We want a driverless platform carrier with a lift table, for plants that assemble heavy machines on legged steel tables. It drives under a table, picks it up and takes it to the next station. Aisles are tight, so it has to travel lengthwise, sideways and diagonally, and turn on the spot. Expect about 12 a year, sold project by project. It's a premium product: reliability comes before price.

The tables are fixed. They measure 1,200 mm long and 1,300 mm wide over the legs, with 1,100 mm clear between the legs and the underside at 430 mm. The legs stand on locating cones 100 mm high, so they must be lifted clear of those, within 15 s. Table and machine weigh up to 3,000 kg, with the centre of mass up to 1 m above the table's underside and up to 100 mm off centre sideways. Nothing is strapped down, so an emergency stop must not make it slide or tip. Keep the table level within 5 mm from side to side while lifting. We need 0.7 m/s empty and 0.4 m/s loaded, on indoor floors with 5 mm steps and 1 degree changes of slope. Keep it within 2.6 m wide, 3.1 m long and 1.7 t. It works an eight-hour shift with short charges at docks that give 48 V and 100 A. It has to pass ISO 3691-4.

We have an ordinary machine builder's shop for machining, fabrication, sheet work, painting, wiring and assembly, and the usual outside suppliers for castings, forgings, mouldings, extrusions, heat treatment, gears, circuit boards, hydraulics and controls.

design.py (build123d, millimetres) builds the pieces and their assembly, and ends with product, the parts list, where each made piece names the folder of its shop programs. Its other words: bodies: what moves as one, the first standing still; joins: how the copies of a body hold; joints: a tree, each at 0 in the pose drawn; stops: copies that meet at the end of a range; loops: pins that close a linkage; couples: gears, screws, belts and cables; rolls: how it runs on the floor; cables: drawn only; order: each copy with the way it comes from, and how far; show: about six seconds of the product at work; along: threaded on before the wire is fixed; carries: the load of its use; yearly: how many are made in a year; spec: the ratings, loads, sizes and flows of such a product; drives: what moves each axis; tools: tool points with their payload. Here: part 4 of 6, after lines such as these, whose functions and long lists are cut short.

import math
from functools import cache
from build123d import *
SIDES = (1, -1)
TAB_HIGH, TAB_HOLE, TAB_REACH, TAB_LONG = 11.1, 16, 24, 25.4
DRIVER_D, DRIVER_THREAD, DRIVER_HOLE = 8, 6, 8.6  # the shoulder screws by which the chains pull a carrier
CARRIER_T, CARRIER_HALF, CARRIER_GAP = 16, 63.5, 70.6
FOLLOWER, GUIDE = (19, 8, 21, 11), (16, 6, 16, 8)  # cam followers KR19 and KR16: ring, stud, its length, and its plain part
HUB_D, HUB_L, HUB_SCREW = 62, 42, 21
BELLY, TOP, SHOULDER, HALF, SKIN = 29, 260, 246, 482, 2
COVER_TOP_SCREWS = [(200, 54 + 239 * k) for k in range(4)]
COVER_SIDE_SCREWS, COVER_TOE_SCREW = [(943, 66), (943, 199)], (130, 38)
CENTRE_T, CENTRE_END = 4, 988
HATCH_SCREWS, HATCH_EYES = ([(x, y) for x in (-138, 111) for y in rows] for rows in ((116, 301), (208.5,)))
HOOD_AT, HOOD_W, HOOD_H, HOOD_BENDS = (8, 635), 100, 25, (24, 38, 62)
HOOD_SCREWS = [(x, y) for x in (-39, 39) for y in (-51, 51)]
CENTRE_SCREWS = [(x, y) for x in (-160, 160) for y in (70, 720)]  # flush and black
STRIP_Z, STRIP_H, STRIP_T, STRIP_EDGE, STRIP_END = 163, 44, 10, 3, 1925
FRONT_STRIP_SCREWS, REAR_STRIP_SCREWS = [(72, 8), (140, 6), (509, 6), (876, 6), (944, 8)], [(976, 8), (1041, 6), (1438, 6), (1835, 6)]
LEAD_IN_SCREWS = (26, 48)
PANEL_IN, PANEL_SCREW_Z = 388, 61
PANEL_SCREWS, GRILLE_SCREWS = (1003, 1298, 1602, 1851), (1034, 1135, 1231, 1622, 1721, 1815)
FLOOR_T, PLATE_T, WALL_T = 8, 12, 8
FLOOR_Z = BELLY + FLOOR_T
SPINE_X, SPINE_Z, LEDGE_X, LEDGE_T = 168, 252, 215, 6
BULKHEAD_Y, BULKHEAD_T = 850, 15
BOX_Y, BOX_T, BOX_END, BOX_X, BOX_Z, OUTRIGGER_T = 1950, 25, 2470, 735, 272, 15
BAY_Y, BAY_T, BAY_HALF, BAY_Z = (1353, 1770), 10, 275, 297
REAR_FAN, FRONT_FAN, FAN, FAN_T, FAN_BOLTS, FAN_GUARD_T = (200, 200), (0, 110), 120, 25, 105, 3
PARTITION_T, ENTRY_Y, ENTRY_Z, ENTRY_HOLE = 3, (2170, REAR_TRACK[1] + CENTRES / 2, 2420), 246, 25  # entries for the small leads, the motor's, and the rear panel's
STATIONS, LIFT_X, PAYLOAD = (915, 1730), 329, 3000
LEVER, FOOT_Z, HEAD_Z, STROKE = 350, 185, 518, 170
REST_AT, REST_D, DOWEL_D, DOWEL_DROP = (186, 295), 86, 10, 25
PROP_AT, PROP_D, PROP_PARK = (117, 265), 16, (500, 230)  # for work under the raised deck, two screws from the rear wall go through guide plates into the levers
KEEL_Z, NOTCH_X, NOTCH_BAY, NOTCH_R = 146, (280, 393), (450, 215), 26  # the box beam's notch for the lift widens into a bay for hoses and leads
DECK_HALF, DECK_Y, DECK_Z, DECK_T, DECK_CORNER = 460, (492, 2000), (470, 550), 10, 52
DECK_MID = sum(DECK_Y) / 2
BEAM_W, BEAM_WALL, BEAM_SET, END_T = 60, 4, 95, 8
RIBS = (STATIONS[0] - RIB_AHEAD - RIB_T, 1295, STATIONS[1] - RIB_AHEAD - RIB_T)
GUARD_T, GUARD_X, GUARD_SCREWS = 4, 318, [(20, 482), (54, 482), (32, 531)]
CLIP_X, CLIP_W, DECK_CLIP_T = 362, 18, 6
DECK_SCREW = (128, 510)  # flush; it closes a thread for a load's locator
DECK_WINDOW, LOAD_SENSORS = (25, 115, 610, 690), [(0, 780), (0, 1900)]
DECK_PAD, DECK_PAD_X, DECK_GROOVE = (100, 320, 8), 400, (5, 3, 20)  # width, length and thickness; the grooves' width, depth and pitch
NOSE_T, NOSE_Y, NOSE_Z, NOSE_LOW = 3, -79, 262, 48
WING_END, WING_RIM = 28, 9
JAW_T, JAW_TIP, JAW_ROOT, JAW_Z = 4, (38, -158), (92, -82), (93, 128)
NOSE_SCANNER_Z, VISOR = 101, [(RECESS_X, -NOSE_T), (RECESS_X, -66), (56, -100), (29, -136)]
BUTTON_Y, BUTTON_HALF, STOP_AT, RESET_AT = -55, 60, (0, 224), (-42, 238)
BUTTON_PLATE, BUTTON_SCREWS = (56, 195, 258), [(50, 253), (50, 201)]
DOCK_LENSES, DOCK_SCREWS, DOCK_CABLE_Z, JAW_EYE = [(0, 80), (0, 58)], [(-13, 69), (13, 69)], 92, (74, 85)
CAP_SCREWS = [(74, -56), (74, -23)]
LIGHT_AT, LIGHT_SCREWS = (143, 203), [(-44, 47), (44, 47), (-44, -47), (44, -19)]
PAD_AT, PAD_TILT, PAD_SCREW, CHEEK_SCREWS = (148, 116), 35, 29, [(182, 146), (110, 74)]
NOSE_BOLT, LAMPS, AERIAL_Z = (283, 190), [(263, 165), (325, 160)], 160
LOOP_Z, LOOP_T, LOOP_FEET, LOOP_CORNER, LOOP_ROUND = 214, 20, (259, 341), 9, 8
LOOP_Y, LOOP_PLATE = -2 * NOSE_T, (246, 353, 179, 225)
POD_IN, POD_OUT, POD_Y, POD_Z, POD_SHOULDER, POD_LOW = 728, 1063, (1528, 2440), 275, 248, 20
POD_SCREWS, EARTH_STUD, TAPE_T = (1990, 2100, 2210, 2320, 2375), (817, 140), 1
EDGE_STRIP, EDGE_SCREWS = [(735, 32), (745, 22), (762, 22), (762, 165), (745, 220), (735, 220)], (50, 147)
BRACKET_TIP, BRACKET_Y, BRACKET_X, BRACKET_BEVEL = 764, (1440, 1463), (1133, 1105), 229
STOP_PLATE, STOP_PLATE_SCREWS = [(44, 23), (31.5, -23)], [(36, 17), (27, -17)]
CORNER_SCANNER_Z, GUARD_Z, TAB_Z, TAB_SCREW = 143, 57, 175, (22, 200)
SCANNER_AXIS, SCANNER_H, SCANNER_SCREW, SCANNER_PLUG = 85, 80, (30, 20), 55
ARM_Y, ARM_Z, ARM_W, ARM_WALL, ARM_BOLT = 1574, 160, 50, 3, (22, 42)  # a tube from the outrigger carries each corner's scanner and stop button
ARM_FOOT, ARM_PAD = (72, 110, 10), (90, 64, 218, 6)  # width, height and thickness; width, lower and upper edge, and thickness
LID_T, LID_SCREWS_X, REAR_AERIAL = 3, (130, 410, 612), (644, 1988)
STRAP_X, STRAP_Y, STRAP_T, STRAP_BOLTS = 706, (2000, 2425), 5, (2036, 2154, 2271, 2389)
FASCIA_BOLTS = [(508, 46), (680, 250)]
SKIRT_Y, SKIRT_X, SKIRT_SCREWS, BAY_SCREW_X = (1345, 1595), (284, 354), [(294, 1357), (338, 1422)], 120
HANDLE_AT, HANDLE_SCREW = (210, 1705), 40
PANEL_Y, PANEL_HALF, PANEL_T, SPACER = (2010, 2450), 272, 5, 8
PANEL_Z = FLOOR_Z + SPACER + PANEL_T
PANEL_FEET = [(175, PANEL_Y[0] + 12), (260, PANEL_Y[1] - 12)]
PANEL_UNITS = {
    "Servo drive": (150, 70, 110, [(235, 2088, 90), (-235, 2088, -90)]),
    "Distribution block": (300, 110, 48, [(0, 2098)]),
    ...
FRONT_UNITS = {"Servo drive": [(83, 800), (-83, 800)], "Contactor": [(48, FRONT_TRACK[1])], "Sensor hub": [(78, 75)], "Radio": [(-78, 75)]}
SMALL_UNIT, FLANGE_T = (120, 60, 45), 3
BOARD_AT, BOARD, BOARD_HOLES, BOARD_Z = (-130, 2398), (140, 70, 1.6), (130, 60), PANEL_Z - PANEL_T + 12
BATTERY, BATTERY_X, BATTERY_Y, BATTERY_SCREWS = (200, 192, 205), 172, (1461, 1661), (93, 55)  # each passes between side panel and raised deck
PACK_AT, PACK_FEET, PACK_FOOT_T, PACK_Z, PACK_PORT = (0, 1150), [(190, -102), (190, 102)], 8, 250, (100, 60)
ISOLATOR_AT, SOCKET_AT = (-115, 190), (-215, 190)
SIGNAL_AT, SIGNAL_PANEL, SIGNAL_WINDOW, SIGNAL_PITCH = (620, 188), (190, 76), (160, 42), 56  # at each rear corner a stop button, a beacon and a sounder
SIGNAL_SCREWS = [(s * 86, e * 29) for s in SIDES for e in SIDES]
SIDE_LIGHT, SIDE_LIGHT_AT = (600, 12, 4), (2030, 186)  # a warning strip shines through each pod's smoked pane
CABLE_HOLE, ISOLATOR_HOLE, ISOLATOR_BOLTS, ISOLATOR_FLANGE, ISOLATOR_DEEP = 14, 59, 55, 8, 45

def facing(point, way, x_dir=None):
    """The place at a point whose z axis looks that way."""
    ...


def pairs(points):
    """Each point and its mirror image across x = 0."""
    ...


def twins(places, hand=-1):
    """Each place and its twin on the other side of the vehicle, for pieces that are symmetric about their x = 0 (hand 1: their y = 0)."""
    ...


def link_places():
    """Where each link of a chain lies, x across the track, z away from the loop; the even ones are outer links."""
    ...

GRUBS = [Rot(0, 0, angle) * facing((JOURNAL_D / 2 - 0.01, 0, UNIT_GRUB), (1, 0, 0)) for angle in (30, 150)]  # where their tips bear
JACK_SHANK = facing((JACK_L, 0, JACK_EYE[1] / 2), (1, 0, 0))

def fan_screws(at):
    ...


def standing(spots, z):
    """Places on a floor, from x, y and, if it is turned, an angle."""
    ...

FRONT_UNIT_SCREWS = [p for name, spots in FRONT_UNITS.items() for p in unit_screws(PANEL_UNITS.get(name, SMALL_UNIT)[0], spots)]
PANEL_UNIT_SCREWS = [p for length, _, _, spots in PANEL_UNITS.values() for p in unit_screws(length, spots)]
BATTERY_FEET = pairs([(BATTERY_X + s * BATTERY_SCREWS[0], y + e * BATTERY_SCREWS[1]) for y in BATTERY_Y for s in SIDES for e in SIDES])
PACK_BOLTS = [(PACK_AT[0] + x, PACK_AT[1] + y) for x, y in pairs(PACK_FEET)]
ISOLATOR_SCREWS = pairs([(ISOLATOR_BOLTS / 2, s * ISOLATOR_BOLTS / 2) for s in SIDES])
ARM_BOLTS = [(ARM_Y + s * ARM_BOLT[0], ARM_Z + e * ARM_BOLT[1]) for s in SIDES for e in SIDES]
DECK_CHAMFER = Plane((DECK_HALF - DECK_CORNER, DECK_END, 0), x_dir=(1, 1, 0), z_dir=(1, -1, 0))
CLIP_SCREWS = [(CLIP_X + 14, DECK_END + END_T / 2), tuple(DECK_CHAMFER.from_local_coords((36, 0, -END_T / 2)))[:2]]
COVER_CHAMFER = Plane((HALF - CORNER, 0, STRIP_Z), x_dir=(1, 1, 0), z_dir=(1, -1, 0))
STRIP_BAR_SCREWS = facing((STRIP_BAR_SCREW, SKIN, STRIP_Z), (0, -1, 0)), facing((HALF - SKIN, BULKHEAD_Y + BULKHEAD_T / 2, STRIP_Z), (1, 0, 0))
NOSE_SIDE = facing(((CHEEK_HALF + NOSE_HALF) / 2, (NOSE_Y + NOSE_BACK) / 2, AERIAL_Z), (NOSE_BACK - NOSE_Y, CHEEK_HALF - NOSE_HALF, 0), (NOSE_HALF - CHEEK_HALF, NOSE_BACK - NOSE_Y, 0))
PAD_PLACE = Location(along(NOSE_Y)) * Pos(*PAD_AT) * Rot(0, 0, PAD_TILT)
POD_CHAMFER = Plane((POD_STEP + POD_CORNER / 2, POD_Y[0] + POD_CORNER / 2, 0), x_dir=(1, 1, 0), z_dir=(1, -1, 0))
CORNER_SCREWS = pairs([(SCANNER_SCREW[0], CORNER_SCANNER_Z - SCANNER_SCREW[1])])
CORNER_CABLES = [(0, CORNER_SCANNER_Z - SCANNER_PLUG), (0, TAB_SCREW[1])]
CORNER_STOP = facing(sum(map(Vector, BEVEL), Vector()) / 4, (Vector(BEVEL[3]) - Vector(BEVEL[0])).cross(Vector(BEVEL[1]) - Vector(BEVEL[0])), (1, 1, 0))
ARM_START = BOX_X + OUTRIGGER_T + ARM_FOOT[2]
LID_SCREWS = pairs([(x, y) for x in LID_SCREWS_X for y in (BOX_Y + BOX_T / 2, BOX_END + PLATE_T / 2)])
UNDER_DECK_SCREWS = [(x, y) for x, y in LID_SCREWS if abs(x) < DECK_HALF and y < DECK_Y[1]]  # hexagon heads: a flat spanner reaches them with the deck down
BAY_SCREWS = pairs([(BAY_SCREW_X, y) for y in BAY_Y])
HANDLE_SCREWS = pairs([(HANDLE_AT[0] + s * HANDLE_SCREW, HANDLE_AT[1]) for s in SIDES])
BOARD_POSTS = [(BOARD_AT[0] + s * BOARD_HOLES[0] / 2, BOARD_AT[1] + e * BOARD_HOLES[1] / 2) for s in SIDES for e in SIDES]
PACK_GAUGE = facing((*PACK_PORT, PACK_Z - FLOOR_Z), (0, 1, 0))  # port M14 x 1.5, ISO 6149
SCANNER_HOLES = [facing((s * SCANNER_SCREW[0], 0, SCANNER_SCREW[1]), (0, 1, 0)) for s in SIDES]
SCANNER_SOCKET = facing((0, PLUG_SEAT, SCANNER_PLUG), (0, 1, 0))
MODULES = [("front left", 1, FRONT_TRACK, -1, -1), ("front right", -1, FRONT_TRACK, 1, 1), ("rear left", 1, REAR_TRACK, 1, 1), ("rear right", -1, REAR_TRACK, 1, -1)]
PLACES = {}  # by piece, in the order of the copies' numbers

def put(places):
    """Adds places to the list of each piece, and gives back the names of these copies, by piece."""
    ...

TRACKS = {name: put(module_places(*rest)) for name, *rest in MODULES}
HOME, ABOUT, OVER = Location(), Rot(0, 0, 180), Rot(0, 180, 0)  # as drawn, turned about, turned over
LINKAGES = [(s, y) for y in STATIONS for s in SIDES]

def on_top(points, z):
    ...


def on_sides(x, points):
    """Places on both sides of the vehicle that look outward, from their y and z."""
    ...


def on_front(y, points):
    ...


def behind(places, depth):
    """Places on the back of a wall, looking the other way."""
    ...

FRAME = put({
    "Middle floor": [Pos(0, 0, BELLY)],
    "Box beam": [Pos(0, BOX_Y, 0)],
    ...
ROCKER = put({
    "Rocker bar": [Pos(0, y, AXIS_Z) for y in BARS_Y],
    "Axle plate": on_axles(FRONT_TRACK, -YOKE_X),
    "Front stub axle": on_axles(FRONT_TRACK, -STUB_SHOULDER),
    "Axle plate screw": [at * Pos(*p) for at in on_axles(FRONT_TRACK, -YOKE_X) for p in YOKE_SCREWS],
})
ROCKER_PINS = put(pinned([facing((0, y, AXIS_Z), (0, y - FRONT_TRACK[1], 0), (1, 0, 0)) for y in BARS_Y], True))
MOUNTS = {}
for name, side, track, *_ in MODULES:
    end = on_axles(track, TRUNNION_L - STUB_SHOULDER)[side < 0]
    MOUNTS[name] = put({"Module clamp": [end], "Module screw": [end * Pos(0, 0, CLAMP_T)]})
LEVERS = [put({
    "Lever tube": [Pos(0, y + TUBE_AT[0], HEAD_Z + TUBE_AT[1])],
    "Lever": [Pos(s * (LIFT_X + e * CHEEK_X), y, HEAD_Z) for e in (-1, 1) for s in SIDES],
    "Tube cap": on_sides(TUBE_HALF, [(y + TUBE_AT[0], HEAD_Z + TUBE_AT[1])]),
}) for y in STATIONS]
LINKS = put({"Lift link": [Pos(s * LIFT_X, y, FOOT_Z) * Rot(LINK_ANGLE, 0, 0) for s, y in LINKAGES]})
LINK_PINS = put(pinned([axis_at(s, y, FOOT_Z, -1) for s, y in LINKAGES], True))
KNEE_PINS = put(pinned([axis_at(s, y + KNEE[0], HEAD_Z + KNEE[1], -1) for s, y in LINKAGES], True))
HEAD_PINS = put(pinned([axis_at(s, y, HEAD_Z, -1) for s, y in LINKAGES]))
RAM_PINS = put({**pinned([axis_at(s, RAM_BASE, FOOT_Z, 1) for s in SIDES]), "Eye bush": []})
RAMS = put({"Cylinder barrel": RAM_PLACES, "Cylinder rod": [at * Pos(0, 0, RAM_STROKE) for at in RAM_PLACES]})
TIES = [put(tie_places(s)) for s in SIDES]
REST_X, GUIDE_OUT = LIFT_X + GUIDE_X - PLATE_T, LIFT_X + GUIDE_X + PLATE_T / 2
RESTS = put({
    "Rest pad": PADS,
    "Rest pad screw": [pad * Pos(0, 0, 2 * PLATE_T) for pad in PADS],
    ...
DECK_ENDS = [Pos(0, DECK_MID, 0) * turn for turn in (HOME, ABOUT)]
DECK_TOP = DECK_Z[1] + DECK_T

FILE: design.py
DECK = put({
    "Deck plate": [Pos(0, DECK_MID, DECK_Z[1])],
    "Deck pad": [Pos(s * DECK_PAD_X, y, DECK_TOP) for s, y in LINKAGES],
    "Deck beam": [Pos(s * (DECK_HALF - BEAM_W / 2), DECK_MID, sum(DECK_Z) / 2) for s in SIDES],
    "Beam plug": on_sides(DECK_HALF, [(y, HEAD_Z) for y in STATIONS]),
    "Deck end": DECK_ENDS,
    "Deck rib": [Pos(0, y, DECK_Z[1]) for y in RIBS],
    "Deck lug": [Pos(s * LIFT_X, y, HEAD_Z) for s, y in LINKAGES],
    "Deck foot": [Pos(s * REST_X, y + REST_AT[0], DECK_Z[1]) for s, y in LINKAGES],
    "Left deck guard": DECK_ENDS,
    "Right deck guard": DECK_ENDS,
    "Cover screw": [end * at for end in DECK_ENDS for at in twins([Location(DECK_CHAMFER) * Pos(u, z, GUARD_T) for u, z in GUARD_SCREWS])],
    "Left deck clip": [end * Pos(0, 0, DECK_Z[1]) for end in DECK_ENDS],
    "Right deck clip": [end * Pos(0, 0, DECK_Z[1]) for end in DECK_ENDS],
    "Clip screw": [end * at for end in DECK_ENDS for at in on_top(pairs(CLIP_SCREWS), DECK_Z[1] + DECK_CLIP_T)] + on_top(pairs([DECK_SCREW]), DECK_TOP),
    "Load sensor": behind(on_top(LOAD_SENSORS, DECK_TOP), 2 - DECK_PAD[2]),  # 2 below the pads' tops
    "Sensor nut": behind(on_top(LOAD_SENSORS, DECK_TOP), DECK_T),
})

PANEL = put({
    "Electrical panel": [Pos(0, 0, PANEL_Z - PANEL_T)],
    "Standoff": on_top(BOARD_POSTS, PANEL_Z - PANEL_T),
    "Output board": on_top([BOARD_AT], BOARD_Z),
    "Board screw": on_top(BOARD_POSTS, BOARD_Z + BOARD[2]),
    **{unit: standing(spots, PANEL_Z) for unit, (*_, spots) in PANEL_UNITS.items()},
    "Unit screw": on_top(PANEL_UNIT_SCREWS, PANEL_Z + FLANGE_T),
})
FRONT = put({**{unit: on_top(spots, FLOOR_Z) for unit, spots in FRONT_UNITS.items()}, "Unit screw": on_top(FRONT_UNIT_SCREWS, FLOOR_Z + FLANGE_T)})
REAR_FACE = facing((0, BOX_END + PLATE_T, 0), (0, 1, 0), (-1, 0, 0))
ISOLATOR_PLACE, SOCKET_PLACE = (Pos(x, 0, z) * REAR_FACE for x, z in (ISOLATOR_AT, SOCKET_AT))
FANS = [*on_front(BOX_END, [REAR_FAN]), *behind(on_front(BULKHEAD_Y, [FRONT_FAN]), BULKHEAD_T)]  # one draws air out of the cross box, one blows it over the front drives
POWER = put({
    "Panel spacer": on_top(pairs(PANEL_FEET), FLOOR_Z),
    "Panel screw": on_top(pairs(PANEL_FEET), PANEL_Z),
    "Battery": [Pos(s * BATTERY_X, y, FLOOR_Z) * turn for y in BATTERY_Y for s, turn in zip(SIDES, (HOME, ABOUT))],
    "Battery screw": on_top(BATTERY_FEET, FLOOR_Z + 4),
    "Power pack": on_top([PACK_AT], FLOOR_Z),
    "Power pack bolt": on_top(PACK_BOLTS, FLOOR_Z + PACK_FOOT_T),
    "Pressure sensor": [Pos(*PACK_AT, FLOOR_Z) * PACK_GAUGE],
    "Fan": FANS,
    "Fan guard": [fan * Pos(0, 0, FAN_T) for fan in FANS],
    "Fan screw": [fan * Pos(*p, FAN_T + FAN_GUARD_T) for fan in FANS for p in fan_screws((0, 0))],
    "Isolator": [ISOLATOR_PLACE],
    "Service socket": [SOCKET_PLACE],
    "Isolator screw": [at * Pos(*p, ISOLATOR_FLANGE) for at in (ISOLATOR_PLACE, SOCKET_PLACE) for p in ISOLATOR_SCREWS],
    "Prop screw": [REAR_FACE * Pos(*p) for p in pairs([PROP_PARK])],
    "Entry grommet": on_sides(NOTCH_X[0], [(y, ENTRY_Z) for y in ENTRY_Y]),
})


HANGING = facing((0, CORNER_SCANNER_Z, NOSE_T), (0, -1, 0), (-1, 0, 0))  # a scanner, head down, on its guard


def strip_screws(spots, flip):
    """The countersunk screws of a guide strip, by size."""
    return {f"Strip screw M{size}": [flip(facing((HALF + STRIP_T, y, STRIP_Z), (1, 0, 0))) for y, d in spots if d == size] for size in (6, 8)}


def stop_places(at, body="Stop button"):
    """A stop button on its yellow disc."""
    return {"Legend disc": [at], body: [at * Pos(0, 0, 1)], "Stop button head": [at * Pos(0, 0, 1)]}


def side_places(hand, flip):
    """Covers and fittings of one side, by sub-assembly. flip brings a place from the left to that side."""
    each = lambda places: [flip(at) for at in places]
    outward = lambda points: [facing((HALF, y, z), (1, 0, 0)) for y, z in points]
    strip, corner, chamfer = flip(facing((HALF, 0, STRIP_Z), (1, 0, 0), (0, 1, 0)), 1), Location(POD_CHAMFER), Location(COVER_CHAMFER)
    on_corner = lambda points, z=0: each(corner * Pos(*p, z) for p in points)
    return {part: put(places) for part, places in {
        "cover": {
            f"{hand} front cover": [HOME],
            "Strip bar": [Pos(0, 0, STRIP_Z) * (HOME if hand == "Left" else OVER)],
            "Strip bar front screw": each(STRIP_BAR_SCREWS[:1]),
            "Strip bar rear screw": each(STRIP_BAR_SCREWS[1:]),
            "Lead-in": [flip(chamfer, 1)],
            "Front strip": [strip],
            **strip_screws([p for p in FRONT_STRIP_SCREWS if p[0] < BULKHEAD_Y], flip),
        },
        "lead-in": {"Strip screw M8": each(chamfer * Pos(u, 0, STRIP_T) for u in LEAD_IN_SCREWS)},
        "side": {
            f"{hand} side panel": [HOME],
            "Rear strip": [strip],
            "Cover screw": each([*on_top(COVER_TOP_SCREWS, TOP), *on_front(0, [COVER_TOE_SCREW]), *outward(COVER_SIDE_SCREWS + [(y, PANEL_SCREW_Z) for y in PANEL_SCREWS])]),
            "Small cover screw": each(outward([(y, PANEL_SCREW_Z) for y in GRILLE_SCREWS])),
            **strip_screws([p for p in FRONT_STRIP_SCREWS + REAR_STRIP_SCREWS if p[0] > BULKHEAD_Y], flip),
        },
        "bracket": {
            f"{hand} corner bracket": [HOME],
            f"{hand} bracket flank": [HOME],
            "Front pane": [Pos(0, BRACKET_Y[0] + 1.5 * SKIN, 0) * (HOME if hand == "Left" else ABOUT)],
            "Side pane": [flip(Pos(BRACKET_X[0] - 1.5 * SKIN, 0, 0))],
            "Clinch nut M5": on_corner(pairs([TAB_SCREW]), SKIN),
            "Stop plate": [flip(CORNER_STOP)],
            "Plate screw": each(CORNER_STOP * Pos(*p, SKIN) for p in pairs(STOP_PLATE_SCREWS)),
            **stop_places(flip(CORNER_STOP * Pos(0, 0, SKIN))),
            "Button nut": each(behind([CORNER_STOP], SKIN)),
        },
        "pod": {
            f"{hand} pod": [HOME],
            "Pane tape": [flip(Pos(POD_OUT - SKIN - TAPE_T / 2, 0, 0))],
            "Pod pane": [flip(Pos(POD_OUT - 1.5 * SKIN - TAPE_T, 0, 0))],
            "Side light": [flip(facing((POD_OUT - 2 * SKIN - TAPE_T, *SIDE_LIGHT_AT), (-1, 0, 0), (0, 1, 0)))],
            "Arm foot": [flip(facing((BOX_X + OUTRIGGER_T, ARM_Y, ARM_Z), (1, 0, 0), (0, 1, 0)))],
            "Arm tube": [flip(Pos(0, ARM_Y, ARM_Z)) * (HOME if hand == "Left" else OVER) * Pos(ARM_START, 0, 0)],
            "Arm pad": on_corner([(0, 0)], -SKIN),
            "Long grommet": behind(on_corner(CORNER_CABLES[1:]), SKIN),
            "Bracket screw": behind(on_corner(pairs([TAB_SCREW])), SKIN + ARM_PAD[3]),
            "Small cover screw": each(on_front(POD_Y[0], [EARTH_STUD])),
            "Earth nut": each(behind(on_front(POD_Y[0], [EARTH_STUD]), SKIN)),
            "Scanner guard": [flip(corner)],
            "Safety scanner": [flip(corner * HANGING)],
            "Scanner screw": behind(on_corner(CORNER_SCREWS), SKIN + ARM_PAD[3]),
            "Scanner plug": [flip(corner * HANGING * SCANNER_SOCKET)],
        },
        "trim": {
            "Arm bolt": each(facing((BOX_X, y, z), (-1, 0, 0)) for y, z in ARM_BOLTS),
            "Small cover screw": each(on_top([(BOX_X + OUTRIGGER_T / 2, y) for y in POD_SCREWS], POD_Z)),
            "Edge strip": [Pos(0, POD_Y[0] - NOSE_T / 2, 0) * (HOME if hand == "Left" else ABOUT)],
            "Cover screw": each(on_front(POD_Y[0] - NOSE_T, [(BOX_X + OUTRIGGER_T / 2, z) for z in EDGE_SCREWS])),
            "Fascia": [Pos(0, BOX_Y - SKIN / 2, 0) * (HOME if hand == "Left" else ABOUT)],
            "Lid bolt": each(on_front(BOX_Y - SKIN, FASCIA_BOLTS)),
        },
    }.items()}


COVERS = {"Left": side_places("Left", lambda at, hand=-1: at), "Right": side_places("Right", lambda at, hand=-1: twins([at], hand)[1])}

# The corner scanners can't see behind the pods, so a fourth one watches the rear
TAIL = put({
    "Scanner guard": [REAR_FACE],
    "Safety scanner": [REAR_FACE * HANGING],
    "Scanner plug": [REAR_FACE * HANGING * SCANNER_SOCKET],
    "Scanner washer": behind([REAR_FACE * Pos(*p) for p in CORNER_SCREWS], PLATE_T),
    "Rear scanner screw": behind([REAR_FACE * Pos(*p) for p in CORNER_SCREWS], PLATE_T + 1),
})


def signal_places(side):
    """The panel at one rear corner; its stop button is outermost."""
    panel = Pos(side * SIGNAL_AT[0], 0, SIGNAL_AT[1]) * REAR_FACE
    stop, beacon, sounder = spots = [panel * Pos(side * k * SIGNAL_PITCH, 0, NOSE_T) for k in (-1, 0, 1)]
    return {
        "Signal panel": [panel], **stop_places(stop), "Beacon": [beacon], "Sounder": [sounder], "Button nut": behind(spots, NOSE_T),
        "Small cover screw": [panel * Pos(*p, NOSE_T) for p in SIGNAL_SCREWS],
    }


SIGNALS = [put(signal_places(s)) for s in SIDES]

CENTRE_Z = SPINE_Z + LEDGE_T + CENTRE_T
LIDS = put({
    "Centre plate": [Pos(0, 0, CENTRE_Z - CENTRE_T)],
    "Hatch": [Pos(0, 0, CENTRE_Z - CENTRE_T)],
    "Vent hood": on_top([HOOD_AT], CENTRE_Z),
    "Cover screw": [*on_top(HATCH_SCREWS, CENTRE_Z), *[Pos(*HOOD_AT) * at for at in on_top(HOOD_SCREWS, CENTRE_Z + SKIN)], *on_top([p for p in LID_SCREWS if p not in UNDER_DECK_SCREWS], BOX_Z + LID_T)],
    "Lid edge screw": on_top(UNDER_DECK_SCREWS, BOX_Z + LID_T),
    "Rear lid": [Pos(0, 0, BOX_Z)],
    "Centre screw": on_top(CENTRE_SCREWS, CENTRE_Z),
    "Remote aerial": on_top([REAR_AERIAL], BOX_Z + LID_T),
    "Thin nut": behind(on_top([REAR_AERIAL], BOX_Z), 0),
    "Lid strap": on_top(pairs([(STRAP_X, 0)]), BOX_Z + LID_T),
    "Lid bolt": on_top(pairs([(STRAP_X, y) for y in STRAP_BOLTS]), BOX_Z + LID_T + STRAP_T),
    "Lid screw": on_top(BAY_SCREWS, BAY_Z + LID_T),
})
BAY_LID = put({
    "Battery lid": [Pos(0, 0, BAY_Z)],
    "Bay skirt": [Pos(0, sum(SKIRT_Y) / 2, BAY_Z) * turn for turn in (HOME, ABOUT)],
    "Clinch nut M5": behind(on_top(pairs(SKIRT_SCREWS), BAY_Z), NOSE_T),
    "Lid handle": on_top(pairs([HANDLE_AT]), BAY_Z + LID_T),
    "Lid screw": [*on_top(pairs(SKIRT_SCREWS), BAY_Z + LID_T), *behind(on_top(HANDLE_SCREWS, BAY_Z), 0)],
})

STOP_PLACE, RESET_PLACE = on_front(BUTTON_Y - SKIN, [STOP_AT, RESET_AT])
LIGHT_PLACES = twins(on_front(NOSE_Y + NOSE_T, [LIGHT_AT]))
BUTTONS = put({
    "Button panel": [HOME],
    "Button plate": on_front(BUTTON_Y, [(0, 0)]),
    "Plate screw": on_front(BUTTON_Y - SKIN, pairs(BUTTON_SCREWS)),
    **stop_places(STOP_PLACE, "Nose stop button"),
    "Button nut": behind([STOP_PLACE], NOSE_T + SKIN),
    "Reset button": [RESET_PLACE],
    "Reset nut": behind([RESET_PLACE], NOSE_T + SKIN),
})
NOSE = put({
    "Nose back": [HOME],
    "Left cheek": [HOME],
    "Right cheek": [HOME],
    "Nose top": [HOME],
    "Scanner jaw": [HOME],
    "Jaw rim": [Pos(0, 0, JAW_Z[0])],
    "Wing rim": [Pos(0, -NOSE_T - WING_RIM / 2, 0) * turn for turn in (HOME, ABOUT)],
    "Scanner visor": [Pos(0, 0, NOSE_SCANNER_Z + SCANNER_H + 1)],
    "Clinch nut M5": behind(on_top(pairs(CAP_SCREWS), NOSE_Z), NOSE_T),
    "Clinch nut M4": twins(behind([PAD_PLACE * Pos(s * PAD_SCREW, 0) for s in SIDES], NOSE_T)),
    "Signal light": LIGHT_PLACES,
    "Docking sensor": on_front(JAW_TIP[1] + JAW_T, [(0, 0)]),
    "Light screw": twins([LIGHT_PLACES[0] * Pos(*p, NOSE_T) for p in LIGHT_SCREWS]) + on_front(JAW_TIP[1], DOCK_SCREWS),
    "Charge contact base": twins([PAD_PLACE]),
    "Charge contact": twins([PAD_PLACE]),
    "Small cover screw": twins([PAD_PLACE * Pos(s * PAD_SCREW, 0, 5) for s in SIDES]),
    "Aerial": twins([NOSE_SIDE]),
    "Thin nut": twins(behind([NOSE_SIDE], NOSE_T)),
    "Safety scanner": [Pos(0, -NOSE_T, NOSE_SCANNER_Z)],
    "Scanner plug": [Pos(0, -NOSE_T, NOSE_SCANNER_Z) * SCANNER_SOCKET],
    "Lid screw": behind(on_front(0, pairs([(SCANNER_SCREW[0], NOSE_SCANNER_Z + SCANNER_SCREW[1])])), 0) + on_top(pairs(CAP_SCREWS), NOSE_Z + NOSE_T),
    "Guard loop": [Pos(0, 0, LOOP_Z) * turn for turn in (HOME, OVER)],
    "Loop plate": [Pos(0, LOOP_Y + NOSE_T / 2, 0) * turn for turn in (HOME, ABOUT)],
    "Loop screw": behind(on_front(0, pairs([(x, LOOP_Z) for x in LOOP_FEET])), 0),
    "Plate screw": on_front(NOSE_Y, pairs(CHEEK_SCREWS)),
    "Nose grommet": behind(on_front(0, [(0, DOCK_CABLE_Z)]), 0),
    "Marker lamp": on_front(-NOSE_T, pairs(LAMPS)),
    "Nose washer": on_front(LOOP_Y, pairs([NOSE_BOLT])),
    "Nose bolt": on_front(LOOP_Y - 1.6, pairs([NOSE_BOLT])),
})


def placed(piece, shape):
    return [at * shape for at in PLACES[piece]]


# ======== Order of assembly

TOP_WAY, FORE, AFT, LIFTED, DROPPED = (0, 0, 1), (0, -1, 0), (0, 1, 0), (0, 0, 500), (0, 0, -250)


def place_of(copy):
    piece, _, number = copy.lstrip("@").rpartition("-")
    return Plane(PLACES[piece][int(number) - 1])


def step(copies, way, travel):
    return {"put": list(copies), "from": list(way), "travel": travel}


def each(copies, way, travel):
    return [step([copy], way, travel) for copy in copies]


def via(copies, *moves):
    return {"put": list(copies), "path": [list(move) for move in moves]}


def axial(copies, travel, *then, names=None):
    """Steps that bring each copy in along its own z axis, after the moves named last; those that lie alike share a step."""
    steps = {}
    for copy, name in zip(copies, names or copies):
        steps.setdefault(tuple(round(v, 5) + 0.0 for v in place_of(copy).z_dir * math.copysign(1, travel)), []).append(name)
    return [via(alike, Vector(axis) * abs(travel), *then) if then else step(alike, axis, abs(travel)) for axis, alike in steps.items()]


def group(name, *steps):
    return {"group": name, "steps": list(steps)}


def first(copies):
    return {"put": list(copies)}


def tagged(copies):
    """The groups that are named after these copies."""
    return ["@" + copy for copy in copies]


def bushed(copy, bushes, travel=25):
    """A piece with its bushes or clinch nuts, pressed in on the bench."""
    return group(copy, first([copy]), *axial(bushes, travel))


def segment_order(t, k):
    """Groups that build one segment of a track on the bench."""
    carrier, core, ends = (t["Right carrier"] + t["Left carrier"])[k], t["Roller core"][k], slice(2 * k, 2 * k + 2)
    studs = t["Cam follower"][4 * k:4 * k + 4] + t["Side follower"][ends]
    return [
        group(core, first([core]), *axial([t["Roller tread"][k]], 75), *axial(t["Roller outer ring"][ends], 20), *axial(t["Roller washer"][ends], 5)),
        group(carrier, first([carrier]), *axial(studs, 25), *axial([carrier], 45, names=tagged([core])), *axial([t["Roller axle"][k]], 95)),
    ]


def module_order(name, side, end, t):
    """Groups and steps that build one track module. The segments go on from outside the loop, and the keepers close the lower run."""
    out, inward, idler = (side, 0, 0), (-side, 0, 0), (0, -end, 0)
    carriers = t["Right carrier"] + t["Left carrier"]
    aside = [s for k in range(len(carriers)) for s in segment_order(t, k)]
    for shaft, keys, hubs in ((t["Drive shaft"], t["Key"][:2] + t["Gearbox key"], slice(0, 2)), (t["Idler shaft"], t["Key"][2:], slice(2, 4))):
        aside.append(group(shaft[0], first(shaft), step(keys, TOP_WAY, 10), *axial(t["Sprocket"][hubs], 140), step(t["Sprocket set screw"][hubs], TOP_WAY, 12)))
    aside += [group(plate, first([plate]), step([lug], way, 25)) for plate, lug, way in zip(t["Module plate"], t["Jack block"], (inward, out))]
    aside += [bushed(t["Pivot sleeve"][0], t["Sleeve bush"], 35), *[bushed(scraper, [lip]) for scraper, lip in zip(t["Scraper"], t["Scraper lip"])]]
    aside.append(group(name + " motor", first(t["Gearmotor"] + t["Gearmotor output"])))
    return [*aside, group(
        name + " module",
        first(tagged(t["Module plate"][:1])),
        step(t["End rail"][:1], out, 30), step(t["Track rail"][:1], out, 30),
        step(tagged(t["Pivot sleeve"]) + t["Module post"], out, 40),
        step(t["Post washer"][:4], inward, 10), step(t["Post screw"][:4], inward, 30),
        step(tagged(t["Drive shaft"] + t["Idler shaft"]), out, 110),
        step(t["Track rail"][1:], out, 70), step(t["End rail"][1:], out, 70),
        step(tagged(t["Module plate"][1:]), out, 70),
        step(t["Post washer"][4:], out, 10), step(t["Post screw"][4:], out, 30),
        *[step(unit, place_of(unit[0]).z_dir, 45) for unit in zip(t["Bearing housing"], t["Bearing inner ring"])],
        *axial(t["Bearing washer"] + t["Jack screw"], 30),
        *axial(t["Bearing screw"] + t["Take-up bolt"] + t["Jack bolt"], 55),
        step(t["Jack washer"], idler, 30), step(t["Jack nut"][:2], idler, 25), step(t["Jack nut"][2:], idler, 25),
        step([f"@{name} motor"], inward, 95),
        *axial(t["Gearmotor screw"], 30), *axial(t["Bearing grub screw"], 8),
        {"put": t["Track chain"], "in_place": "wound"},
        *axial(carriers, 50, names=tagged(carriers)),
        *axial(t["Carrier screw"], 50),
        step(t["Keeper"], (0, 0, -1), 30), *axial(t["Keeper screw"], 25),
        *axial(t["Scraper"], 30, names=tagged(t["Scraper"])),
        *axial(t["Scraper screw"], 15),
    )]


def frame_order(f):
    """The weldment, tacked up from the middle floor."""
    return [
        first(f["Middle floor"]), step(f["Box beam"], AFT, 50), step(f["Rear floor"], AFT, 50),
        step(f["Keel"], TOP_WAY, 280), step(f["Guide plate"], TOP_WAY, 280), step(f["Bay wall"], TOP_WAY, 280),
        step(f["Bulkhead"], FORE, 50), step(f["Side wall"], TOP_WAY, 280), step(f["Rear wall"], AFT, 50),
        step(f["Outrigger"], TOP_WAY, 280), step(f["Axle web"], TOP_WAY, 280), *axial(f["Rear stub axle"], 270), *axial(f["Stop arm"], 190),
        step(f["Partition"], TOP_WAY, 280), step(f["Lid ledge"], TOP_WAY, 50),
        step(f["Front floor"], FORE, 50), step(f["Spine plate"], TOP_WAY, 280), step(f["Pivot plate"] + f["Front lug"], TOP_WAY, 280),
        step(f["Front plate"], FORE, 50), step(f["Spine top"], TOP_WAY, 50),
    ]


def chassis_order():
    r, pins = ROCKER, ROCKER_PINS
    steps = [bushed(bar, [bush]) for bar, bush in zip(r["Rocker bar"], pins["Eye bush"])]
    steps += [step(tagged(r["Rocker bar"]), (1, 0, 0), 640), step(pins["Eye shim"], TOP_WAY, 200)]
    for k, travel in enumerate((100, 260)):
        steps += [*axial([pins["Pivot pin"][k]], travel, LIFTED), *axial(pins["Pin screw"][2 * k:2 * k + 2], travel, LIFTED)]
    steps += [bushed(plate, [axle], 50) for plate, axle in zip(r["Axle plate"], r["Front stub axle"])]
    steps += [*axial(r["Axle plate"], 30, names=tagged(r["Axle plate"])), *axial(r["Axle plate screw"], 45)]
    for name, side, _, end, _ in MODULES:
        mount = MOUNTS[name]
        steps += [*module_order(name, side, end, TRACKS[name]), step([f"@{name} module"], (side, 0, 0), 640), *axial(mount["Module clamp"], 10), *axial(mount["Module screw"], 30)]
    return steps


def pin_order(pins, *then):
    return [*axial(pins["Pivot pin"], 55, *then), *axial(pins["Pin screw"], 15, *then)]


def lift_order():
    steps = [bushed(link, [pins["Eye bush"][k] for pins in (LINK_PINS, KNEE_PINS)]) for k, link in enumerate(LINKS["Lift link"])]
    for k, link in enumerate(steps):
        link["steps"] += axial([shim for pins in (LINK_PINS, KNEE_PINS) for shim in pins["Eye shim"][2 * k:2 * k + 2]], 5)
    steps += [step(tagged(LINKS["Lift link"]), TOP_WAY, 300), *pin_order(LINK_PINS, LIFTED)]
    for lever in LEVERS:
        plates = [step([plate], (math.copysign(1, place_of(plate).origin.X), 0, 0), 60) for plate in lever["Lever"]]
        steps += [group(lever["Lever tube"][0], first(lever["Lever tube"]), *plates, *axial(lever["Tube cap"], 10)), step(tagged(lever["Lever tube"]), TOP_WAY, 300)]
    steps += pin_order(KNEE_PINS, (0, 80, 0), LIFTED)
    for ram in zip(RAMS["Cylinder barrel"], RAMS["Cylinder rod"]):
        steps += [group(ram[0], first(ram)), via(tagged(ram[:1]), (0, 12, 0), LIFTED)]
    steps += pin_order(RAM_PINS, LIFTED)
    for t in TIES:
        steps += [bushed(bar, t["Tie bush"][2 * k:2 * k + 2]) for k, bar in enumerate(t["Tie bar"])]
        steps += [via(tagged(t["Tie bar"]), (0, 0, 150), (0, 1600, 0)), step(t["Thrust washer"], TOP_WAY, 400), *axial(t["Foot pin"], 110, LIFTED), *axial(t["Shim"][:2], 22, LIFTED)]
        steps += [bushed(roller, [bush], -25) for roller, bush in zip(t["Guide roller"], t["Roller bush"])]
        steps += [*axial(t["Guide roller"], 20, LIFTED, names=tagged(t["Guide roller"])), *axial(t["Shim"][2:], 8, LIFTED), *axial(t["Circlip"], 8, LIFTED)]
    return [*steps, step(RESTS["Rest pad"], TOP_WAY, 100), *axial(RESTS["Rest pad screw"] + RESTS["Rest pad dowel"], 30), *axial(RESTS["End switch"], 35, LIFTED), *axial(RESTS["Thin nut"], 25, LIFTED)]

def electrics_order():
    units = [copy for unit in PANEL_UNITS for copy in PANEL[unit]]
    return [
        group("panel", first(PANEL["Electrical panel"]), *axial(PANEL["Standoff"], -15), step(PANEL["Output board"], TOP_WAY, 20), step(units, TOP_WAY, 20), step(PANEL["Board screw"] + PANEL["Unit screw"], TOP_WAY, 120)),
        step(POWER["Panel spacer"], TOP_WAY, 300), step(["@panel"], TOP_WAY, 300), step(POWER["Panel screw"], TOP_WAY, 300),
        step([copy for unit in FRONT_UNITS for copy in FRONT[unit]], TOP_WAY, 300), step(FRONT["Unit screw"], TOP_WAY, 300),
        *axial(POWER["Fan"], 25, LIFTED), *axial(POWER["Fan guard"], 10, LIFTED), *axial(POWER["Fan screw"], 37, LIFTED), *axial(POWER["Entry grommet"], 8, (0, 0, 100)),
        *axial(POWER["Isolator"] + POWER["Service socket"] + POWER["Prop screw"], 60), *axial(POWER["Isolator screw"], 30),
        bushed(POWER["Power pack"][0], POWER["Pressure sensor"]), step(tagged(POWER["Power pack"]), TOP_WAY, 320), step(POWER["Power pack bolt"], TOP_WAY, 320),
        step(TAIL["Scanner guard"], AFT, 50), step(TAIL["Safety scanner"], AFT, 200), *axial(TAIL["Scanner washer"], 10, LIFTED), *axial(TAIL["Rear scanner screw"], 30, LIFTED), *axial(TAIL["Scanner plug"], 25, LIFTED),
        *[s for k, panel in enumerate(SIGNALS) for s in signal_order(f"signal panel {k + 1}", panel)],
    ]


def signal_order(name, p):
    units = [step(p["Stop button"] + p["Stop button head"], AFT, 60), step(p["Beacon"] + p["Sounder"], AFT, 60)]
    return [group(name, first(p["Signal panel"]), step(p["Legend disc"], AFT, 10), *units, step(p["Button nut"], FORE, 60)), step([f"@{name}"], AFT, 60), step(p["Small cover screw"], AFT, 15)]


def stop_order(copies, body):
    """The screws of its plate, its disc, and a stop button through them; its nut follows."""
    unit = copies[body] + copies["Stop button head"]
    return [*axial(copies["Plate screw"] + copies["Legend disc"], 10), step(unit, place_of(unit[0]).z_dir, 60)]


def side_order(hand, side, c):
    cover, panel, bracket, pod, trim = (c[part] for part in ("cover", "side", "bracket", "pod", "trim"))
    out, inward = (side, 0, 0), (-side, 0, 0)
    screws = lambda part: part["Strip screw M6"] + part["Strip screw M8"]
    return [
        step(cover["Strip bar"], out, 120), *axial(cover["Strip bar front screw"] + cover["Strip bar rear screw"], 40),
        step(cover[f"{hand} front cover"], out, 400),
        *axial(cover["Front strip"], 20), *axial(cover["Lead-in"], 20), *axial(screws(cover) + c["lead-in"]["Strip screw M8"], 25),
        via(panel[f"{hand} side panel"], (side * 110, 0, 0), LIFTED),
        *axial(panel["Rear strip"], 20, LIFTED),
        *axial(panel["Cover screw"] + panel["Small cover screw"] + screws(panel), 25, (side * 5, 0, 0), LIFTED),
        via(trim["Fascia"], (0, -10, 0), LIFTED), *axial(trim["Lid bolt"], 25, LIFTED),
        group(f"{hand} bracket", first(bracket[f"{hand} corner bracket"]), step(bracket[f"{hand} bracket flank"], (-side * 0.58, -0.57, -0.58), 50), *axial(bracket["Clinch nut M5"], 10, DROPPED), via(bracket["Front pane"], (0, 50, 0), (side * 45, 0, 0), DROPPED), via(bracket["Side pane"], (-side * 15, 0, 0), DROPPED), *axial(bracket["Stop plate"], 10), *stop_order(bracket, "Stop button"), *axial(bracket["Button nut"], 50, DROPPED)),
        group(f"{hand} arm", first(pod["Arm tube"]), step(pod["Arm foot"], inward, 20), *axial(pod["Arm pad"], 20)),
        group(
            f"{hand} pod", first(pod[f"{hand} pod"]), step(pod["Pane tape"], inward, 350), step(pod["Pod pane"], inward, 350), step(pod["Side light"], inward, 350),
            *axial(pod["Small cover screw"] + pod["Earth nut"], 12, DROPPED), via([f"@{hand} arm"], (-side * 10, 10, 0), DROPPED), *axial(pod["Scanner guard"], 50),
            step(pod["Safety scanner"], place_of(pod["Scanner guard"][0]).z_dir, 200), *axial(pod["Scanner screw"] + pod["Scanner plug"], 25, DROPPED),
            step([f"@{hand} bracket"], TOP_WAY, 150), *axial(pod["Bracket screw"] + pod["Long grommet"], 80, DROPPED),
        ),
        step([f"@{hand} pod"], TOP_WAY, 300), step(trim["Edge strip"], FORE, 20), *axial(trim["Small cover screw"] + trim["Cover screw"], 20), *axial(trim["Arm bolt"], 45, LIFTED),
    ]


def nose_order(n, b):
    cheeks = n["Left cheek"] + n["Right cheek"]
    pads = [step(unit, FORE, 30) for unit in zip(n["Charge contact base"], n["Charge contact"])]
    return [
        group("buttons", first(b["Button panel"]), step(b["Button plate"], FORE, 20), *stop_order(b, "Nose stop button"), step(b["Reset button"], FORE, 50), step(b["Button nut"] + b["Reset nut"], AFT, 60)),
        *[bushed(cheek, n["Clinch nut M4"][2 * k:2 * k + 2], 100) for k, cheek in enumerate(cheeks)], bushed(n["Nose top"][0], n["Clinch nut M5"], 50),
        group(
            "nose", first(n["Nose back"]), step(tagged(cheeks), FORE, 50), step(tagged(n["Nose top"]), TOP_WAY, 50), step(n["Scanner jaw"], (0, 0, -1), 100), via(n["Jaw rim"], (0, 0, 60), (0, -100, 0)), step(n["Scanner visor"] + n["Wing rim"], FORE, 100),
            via(n["Signal light"], (0, 30, 0), (0, 0, -20), (0, 100, 0)), via(n["Docking sensor"], (0, 45, 0), (0, 0, 60), (0, -140, 0)), *axial(n["Light screw"] + n["Plate screw"], 15), *pads, *axial(n["Small cover screw"], 15),
            *axial(n["Aerial"], 20), *axial(n["Thin nut"], 45, (0, 60, 0)), step(n["Safety scanner"], FORE, 180), step(["@buttons"], FORE, 100), *axial(n["Lid screw"], 15),
            step(n["Nose grommet"] + n["Scanner plug"], AFT, 15), step(n["Marker lamp"], FORE, 15), step(n["Loop plate"], FORE, 100), step(n["Guard loop"], FORE, 100), *axial(n["Loop screw"], 20),
        ),
        step(["@nose"], FORE, 100), *axial(n["Nose washer"], 15), *axial(n["Nose bolt"], 100),
    ]


def lids_order(l):
    return [
        via(l["Centre plate"], (0, 0, 20), (0, -1100, 0)), step(l["Hatch"] + l["Vent hood"], TOP_WAY, 30),
        group("rear lid", first(l["Rear lid"]), *axial(l["Remote aerial"] + l["Thin nut"], 20)), step(["@rear lid"], TOP_WAY, 50), step(l["Lid strap"], TOP_WAY, 20),
        *axial(l["Cover screw"] + l["Lid edge screw"] + l["Centre screw"] + l["Lid bolt"], 25),
    ]


def battery_order(p, b):
    """Last, and from the side under the raised deck: the way the batteries are changed."""
    sideways = lambda copy, rise: via([copy], (0, 0, rise), (0, BATTERY_Y[0] - place_of(copy).origin.Y, 0), (math.copysign(620, place_of(copy).origin.X) - place_of(copy).origin.X, 0, 0), LIFTED)
    over = lambda s: [(0, 0, SHOULDER - FLOOR_Z + 4), (s * 450, 0, 0), LIFTED]
    return [
        *[via([rear], (0, BATTERY_Y[0] - BATTERY_Y[1], 0), *over(s)) for rear, s in zip(p["Battery"][2:], SIDES)],
        *[via([front], *over(s)) for front, s in zip(p["Battery"][:2], SIDES)],
        *[sideways(screw, 240) for screw in p["Battery screw"]],
        *[bushed(skirt, b["Clinch nut M5"][2 * k:2 * k + 2], 90) for k, skirt in enumerate(b["Bay skirt"])],
        group("battery lid", first(b["Battery lid"]), step(tagged(b["Bay skirt"]), (0, 0, -1), 20), *axial(b["Lid handle"], 20), *axial(b["Lid screw"], 15)),
        via(["@battery lid"], (0, 0, 5), (0, -30, 0), (0, 0, 80), (0, -65, 0), (900, 0, 0), LIFTED),
        *[sideways(screw, 30) for screw in LIDS["Lid screw"]],
    ]


def deck_order(d):
    below = (0, 0, -1)
    return [
        group(
            "deck", first(d["Deck plate"]), step(d["Deck beam"], below, 50), step(d["Deck end"], below, 100), step(d["Deck rib"], below, 100), step(d["Deck lug"], below, 100), step(d["Deck foot"], below, 100),
            *axial(HEAD_PINS["Eye bush"], 25, DROPPED), *axial(d["Beam plug"], 10),
            step(d["Left deck guard"][:1] + d["Right deck guard"][:1], FORE, 30), step(d["Left deck guard"][1:] + d["Right deck guard"][1:], AFT, 30), *axial(d["Cover screw"], 15),
            step(d["Left deck clip"] + d["Right deck clip"], TOP_WAY, 20), *axial(d["Clip screw"], 15), *axial(d["Load sensor"], 100), *axial(d["Sensor nut"], 100), step(d["Deck pad"], TOP_WAY, 20),
        ),
        step(["@deck"], TOP_WAY, 120),
        *[via([pin], place_of(pin).z_dir * 55, (0, -10, -100), (0, -80, 0), place_of(pin).z_dir * -300) for pin in HEAD_PINS["Pivot pin"] + HEAD_PINS["Pin screw"]],
    ]


# ======== Pieces

S355, DC01, ALU = "structural steel S355", "steel DC01", "aluminium 5052-H32"
BLACK, RED, PALE, GREY = "#303030 paint", "#e60d0d paint", "#d4d7d9 paint", "#8f9396 paint"
MADE = {
    (S355, BLACK): [
        *FRAME, "Rocker bar", "Lift link", "Tie bar", "Rest pad", "Deck plate", "Deck beam", "Deck rib", "Deck lug", "Deck foot",
        "Module plate", "Jack block", "Lid strap", "Axle plate", "Front stub axle", "Arm foot", "Arm tube", "Arm pad",
    ],
    (S355, RED): ["Lever", "Tube cap"],
    (S355, GREY): ["Lever tube", "Scanner guard", "Loop plate"],
    (S355, "zinc steel"): ["Module clamp", "Keeper", "Strip bar"],
    (S355, "blackened steel"): ["Module post", "Pivot sleeve"],
    (S355, "steel"): ["Roller core"],
    ("mild steel S235", "zinc steel"): ["Electrical panel"],
    ("mild steel S235", BLACK): ["Deck end", "Left deck guard", "Right deck guard", "Centre plate", "Hatch", "Scanner jaw", "Jaw rim", "Wing rim", "Nose back", "Left cheek", "Right cheek", "Nose top", "Scanner visor", "Button panel", "Edge strip", "Bay skirt", "Scraper", "Signal panel"],
    (DC01, RED): ["Left front cover", "Right front cover", "Left pod", "Right pod"],
    (DC01, BLACK): ["Left side panel", "Right side panel", "Vent hood", "Fascia"],
    (DC01, PALE): ["Left corner bracket", "Right corner bracket", "Left bracket flank", "Right bracket flank", "Stop plate"],
    (DC01, GREY): ["Button plate"],
    (ALU, "aluminium"): ["Rear lid", "Battery lid", "Left deck clip", "Right deck clip"],
    ("aluminium 6061-T6", GREY): ["Guard loop"],
    ("wear steel 450 HB", "blackened steel"): ["Track rail", "End rail"],
    ("alloy steel 42CrMo4", "blackened steel"): ["Right carrier", "Left carrier"],
    ("alloy steel 42CrMo4", "steel"): ["Drive shaft", "Idler shaft", "Pivot pin", "Foot pin", "Guide roller"],
    ("rubber NBR", "black rubber"): ["Scraper lip", "Deck pad"],
    ("TPU", "#c9772b plastic"): ["Roller tread"],
    ("acetal (POM)", "#ecebe6 plastic"): ["Front strip", "Rear strip", "Lead-in"],
    ("acrylic", "#2e2c2b plastic"): ["Pod pane", "Front pane", "Side pane"],
    ("FR4", "green"): ["Output board"],
}
SCREWS = {
    "Jack bolt": ("ISO4762", 10, 50), "Post screw": ("ISO4762", 10, 25), "Sprocket set screw": ("ISO4026", 6, 8), "Bearing screw": ("ISO4762", 10, 30),
    "Take-up bolt": ("ISO4762", 10, 40), "Gearmotor screw": ("ISO4762", 8, 25), "Bearing grub screw": ("ISO4026", 6, 6), "Scraper screw": ("ISO4762", 6, 12),
    "Module screw": ("ISO4762", 12, 30), "Rest pad screw": ("ISO4762", 8, 25), "Cover screw": ("ISO7380", 6, 12), "Small cover screw": ("ISO7380", 4, 10),
    "Lid screw": ("ISO7380", 5, 10), "Lid bolt": ("ISO4017", 8, 16), "Clip screw": ("ISO10642", 4, 12), "Strip screw M6": ("ISO10642", 6, 20),
    "Strip screw M8": ("ISO10642", 8, 20), "Scanner screw": ("ISO4762", 5, 20), "Bracket screw": ("ISO4762", 5, 16), "Arm bolt": ("ISO4762", 8, 25), "Light screw": ("ISO7380", 3, 10), "Nose bolt": ("ISO4017", 8, 20),
    "Board screw": ("ISO4762", 3, 6), "Unit screw": ("ISO4762", 5, 8), "Panel screw": ("ISO4762", 6, 20), "Battery screw": ("ISO4762", 6, 12),
    "Power pack bolt": ("ISO4017", 8, 16), "Isolator screw": ("ISO4762", 5, 16), "Rear scanner screw": ("ISO4762", 5, 25), "Fan screw": ("ISO4762", 4, 35), "Centre screw": ("ISO10642", 4, 10),
    "Keeper screw": ("ISO4762", 5, 20), "Axle plate screw": ("ISO10642", 10, 40), "Pin screw": ("ISO10642", 4, 12), "Prop screw": ("ISO4762", PROP_D, 50), "Lid edge screw": ("ISO4017", 6, 12),
    "Strip bar front screw": ("ISO10642", 8, 25), "Strip bar rear screw": ("ISO10642", 6, 35), "Plate screw": ("ISO7380", 3, 6), "Loop screw": ("ISO10642", 4, 16),
}
# The idlers' bolts are slackened to tension the chains, the prop screws are turned by hand, and thread lock would crack the plastic cases under the screws that have a patch.
LOCKS = {"Take-up bolt": "", "Jack bolt": "", "Prop screw": " 12.9", **dict.fromkeys(("Unit screw", "Board screw", "Light screw", "Fan screw", "Isolator screw"), " with nylon patch")}
STANDARD = {
    "Jack nut": "ISO4032 M10", "Clinch nut M5": "CLINCH M5", "Earth nut": "ISO4032 M4", "Thin nut": "ISO4035 M12x1", "Reset nut": "ISO4035 M16x1", "Thrust washer": "ISO7089 M24",
    "Nose washer": "ISO7089 M8", "Bearing washer": "ISO7089 M10", "Jack washer": "ISO7089 M10", "Scanner washer": "ISO7089 M5", "Clinch nut M4": "CLINCH M4", "Standoff": "STANDOFF M3x12",
    **{piece: f"{standard} M{d}x{length}" + LOCKS.get(piece, " with thread lock") for piece, (standard, d, length) in SCREWS.items()},
}


def thread(male, d, pitch, places, start, end):
    """Threads along the z axes of places."""
    return [{"male": male, "d": d, "pitch": pitch, "from": list((at * Pos(0, 0, start)).position), "to": list((at * Pos(0, 0, end)).position)} for at in places]


def sold(name, finish, material, grams, threads=(), **more):
    return {"bought": name, "finish": finish, "material": material, "grams": grams, **({"threads": threads} if threads else {}), **more}


GEARMOTOR = "servo gearmotor 48 V 1.5 kW, 79 N m at 167 rpm, planetary gearbox 18:1 with hollow shaft 35, spring brake 24 V 4.5 N m with a latching hand release and its switch, safety encoder, fixed leads"
CYLINDER = "hydraulic cylinder 63/35 x 210, 160 bar, spherical eyes GE25, load-holding seat valve 24 V and safety position encoder"
FLANGE_UNIT, STOP, CHARGER = "oval flanged bearing unit 205, shaft 25, bolts M10 99 apart, sealed", "emergency stop button 22 mm, head 30, two positively opening contacts", "charging contact 48 V 150 A on its insulator"
STOP_THREAD, CASE = thread(True, 22, 1.5, [HOME], 0, -13), "#9a9da0 paint"
BOUGHT = {
    "Gearmotor": sold(GEARMOTOR, "#202226 paint", "steel", 15500),
    "Gearmotor output": sold(GEARMOTOR, "steel", "steel", 1050),
    "Bearing housing": sold(FLANGE_UNIT, "#27496b paint", "cast iron", 520),
    "Bearing inner ring": sold(FLANGE_UNIT, "steel", "steel", 120, thread(False, 6, 1, GRUBS, 0, 4.4)),
    "Jack screw": sold("swing bolt DIN 444 LB M10 x 75, 8.8", "zinc steel", "steel", 55, thread(True, 10, 1.5, [JACK_SHANK], 0, -55)),
    "Sprocket": sold("sprocket C2052, 12 teeth, hardened, bore 38 with keyway", "blackened steel", "steel", 1150, thread(False, 6, 1, [facing((HUB_D / 2, 0, HUB_SCREW), (1, 0, 0))], 0, -8.7)),
    "Key": sold("parallel key DIN 6885 A 10 x 8 x 40", "steel", "steel", 24),
    "Gearbox key": sold("parallel key DIN 6885 A 10 x 8 x 70", "steel", "steel", 43),
    "Track chain": sold("lube-free double-pitch roller chain C2052, 44 links, A1 attachments with weld nuts M6", "steel", "steel", 2100, thread(False, DRIVER_THREAD, 1, [link * Pos(-TAB_HOLE, 0, TAB_HIGH) for link in link_places()[::2]], 0, -7)),
    "Carrier screw": sold("shoulder screw ISO 7379 8 x 16, M6, 12.9, with thread lock", "blackened steel", "steel", 13, thread(True, DRIVER_THREAD, 1, [HOME], -CARRIER_T, -CARRIER_T - 11)),
    "Roller axle": sold("precision shaft 15 h6 x 90, hardened to 60 HRC and ground, ends chamfered", "steel", "steel", 124),
    "Roller outer ring": sold("drawn cup needle bearing HK1518-RS, 15 x 21 x 18, sealed, greased", "steel", "steel", 16),
    "Roller washer": sold("composite thrust washer 16 x 30 x 1.5, PTFE on steel", "bronze", "steel", 6),
    "Cam follower": sold("cam follower KR19, sealed, cylindrical ring 19 x 11, stud M8 with thread lock", "steel", "steel", 29, thread(True, FOLLOWER[1], 1.25, [HOME], -FOLLOWER[3], -FOLLOWER[2])),
    "Side follower": sold("cam follower KR16, sealed, cylindrical ring 16 x 11, stud M6 with thread lock", "steel", "steel", 18, thread(True, GUIDE[1], 1, [HOME], -GUIDE[3], -GUIDE[2])),
    "Sleeve bush": sold("flanged composite bush 50 x 55 x 30, flange 65", "bronze", "steel", 110),
    "Post washer": sold("hardened washer DIN 6340 10.5 x 28 x 4", "blackened steel", "steel", 16),
    "Eye shim": sold("shim ring 25 x 35 x 0.8, DIN 988", "steel", "steel", 3),
    "Rest pad dowel": sold("slotted spring pin ISO 8752 10 x 24, heavy duty, 70 kN", "blackened steel", "spring steel", 9),
    "Beam plug": sold("hole plug 30 mm, flat head 34, panel 4", "#303030 plastic", "PA6", 1.8),
    "Eye bush": sold("wrapped composite bush 25 x 28 x 20", "bronze", "steel", 19),
    "Tie bush": sold("wrapped composite bush 25 x 28 x 15", "bronze", "steel", 14),
    "Roller bush": sold("wrapped composite bush 25 x 28 x 12", "bronze", "steel", 11),
    "Shim": sold("shim ring 25 x 35 x 1.2, DIN 988", "steel", "steel", 4.4),
    "Circlip": sold("shaft circlip DIN 471 25 x 1.2, groove 23.9 x 1.3", "blackened steel", "spring steel", 1.9, flexible=True),
    "Cylinder barrel": sold(CYLINDER, BLACK, "steel", 6200),
    "Cylinder rod": sold(CYLINDER, "chrome", "steel", 3100),
    "Power pack": sold("hydraulic power pack 48 V 2.2 kW, 7 l/min, power up and power down: 4/2 directional valve 24 V, main relief 125 bar, rod-side relief 14 bar, compensated lowering regulator 7 l/min, check valve, tank and motor controller", "#2b2d31 paint", "steel", 25500, thread(False, 14, 1.5, [PACK_GAUGE], 0, -14)),
    "Pressure sensor": sold("two-channel safety pressure sensor 160 bar, 24 V, M14 x 1.5", "stainless steel", "stainless steel 304", 90, thread(True, 14, 1.5, [HOME], 0, -11)),
    "Battery": sold("lithium-ion NMC battery 48 V 30 Ah, 60 A and 100 A for 10 s, in its case with a folding handle, with protection board, fuse and thermistors", "#2b2d31 paint", "aluminium", 13000),
    "Servo drive": sold("servo drive 48 V, 40 A rated, 100 A peak, with safe torque off", CASE, "aluminium", 850),
    "Distribution block": sold("fused distribution block 58 V 400 A, 300 x 110: ten ways at 26 with studs M8 for both poles; five fuses of 80 A on one bar, two of 125 A and one of 15 A on another", "#77797c plastic", "PA6", 2100),
    "Main fuse": sold("main fuse 58 V 200 A in its holder", "black plastic", "PA6", 180),
    "Contactor": sold("DC contactor 48 V 250 A, coil 24 V, with mirror contact", "black plastic", "PA6", 450),
    "Precharge contactor": sold("DC contactor 48 V 250 A, coil 24 V, with mirror contact and precharge resistor", "black plastic", "PA6", 480),
    "Converter": sold("DC-DC converter 48 V to 24 V 15 A", "aluminium", "aluminium", 750),
    "Navigation computer": sold("fanless navigation computer 24 V 40 W", "#202226 paint", "aluminium", 1500),
    "Safety controller": sold("safety controller 24 V with speed monitor and 8 A relay outputs", "#f2c500 plastic", "PC", 600),
    "Network switch": sold("Ethernet switch 24 V, 8 ports", CASE, "aluminium", 500),
    "Vehicle controller": sold("vehicle controller 24 V with CAN bus", "#202226 paint", "aluminium", 600),
    "Sensor hub": sold("safe input and output hub 24 V", "#f2c500 plastic", "PC", 280),
    "Radio": sold("wireless client and remote receiver 24 V", CASE, "aluminium", 320),
    "Panel spacer": sold("round spacer M6 x 8, bore 6.4, outside 12", "aluminium", "aluminium", 2),
    "Fan": sold("fan 120 x 25, 24 V 4 W", "black plastic", "PBT-GF30", 160),
    "Fan guard": sold("finger guard 120 x 120", "black plastic", "PA6", 20),
    "Nose grommet": sold("grommet for a 14 hole in 3 mm sheet, bore 7", "black rubber", "rubber EPDM", 1.1),
    "Long grommet": sold("grommet for a 14 hole in 4 mm sheet, bore 7", "black rubber", "rubber EPDM", 1.3),
    "Entry grommet": sold("grommet for a 25 hole in 3 mm sheet, bore 19", "black rubber", "rubber NBR", 2.4),
    "Service socket": sold("battery service socket 48 V 125 A, two poles, with cap, flange 72 x 72", "#2a2a2a plastic", "PA6", 220),
    "Pane tape": sold("double-sided acrylic foam tape 10 x 1", "#303030 plastic", "foam", 12),
    "Isolator": sold("battery isolator switch 48 V 250 A, lockable, flange 72 x 72", "#c0281e plastic", "PA6", 260),
    "Safety scanner": sold("safety laser scanner 275 degrees, 24 V 4 W", "#26272b plastic", "aluminium", 670, thread(False, 5, 0.8, SCANNER_HOLES, 0, -10) + thread(True, 12, 1, [SCANNER_SOCKET], 0, 9)),
    "Scanner plug": sold("moulded M12 plug, 8 poles, A-coded, straight, on a scanner's lead", "black plastic", "TPU", 14, thread(False, 12, 1, [HOME], 0, 9)),
    "Stop button": sold(STOP, "#f0dc10 plastic", "PA6", 35, STOP_THREAD),
    "Nose stop button": sold(STOP, "#77797c plastic", "PA6", 35, STOP_THREAD),
    "Stop button head": sold(STOP, "#d81818 plastic", "PA6", 12),
    "Beacon": sold("flashing LED beacon 22 mm, head 44, amber, 24 V 2 W", "#e8951c plastic", "PC", 40, STOP_THREAD),
    "Sounder": sold("panel sounder 22 mm, head 44, 95 dB, 24 V 1 W", "black plastic", "PC", 40, STOP_THREAD),
    "Side light": sold("self-adhesive LED warning strip 600 x 12, amber, 24 V 5 W", "white plastic", "silicone", 35),
    "Legend disc": sold("yellow backing disc 44 for a stop button", "#f0dc10 plastic", "PC", 1.4),
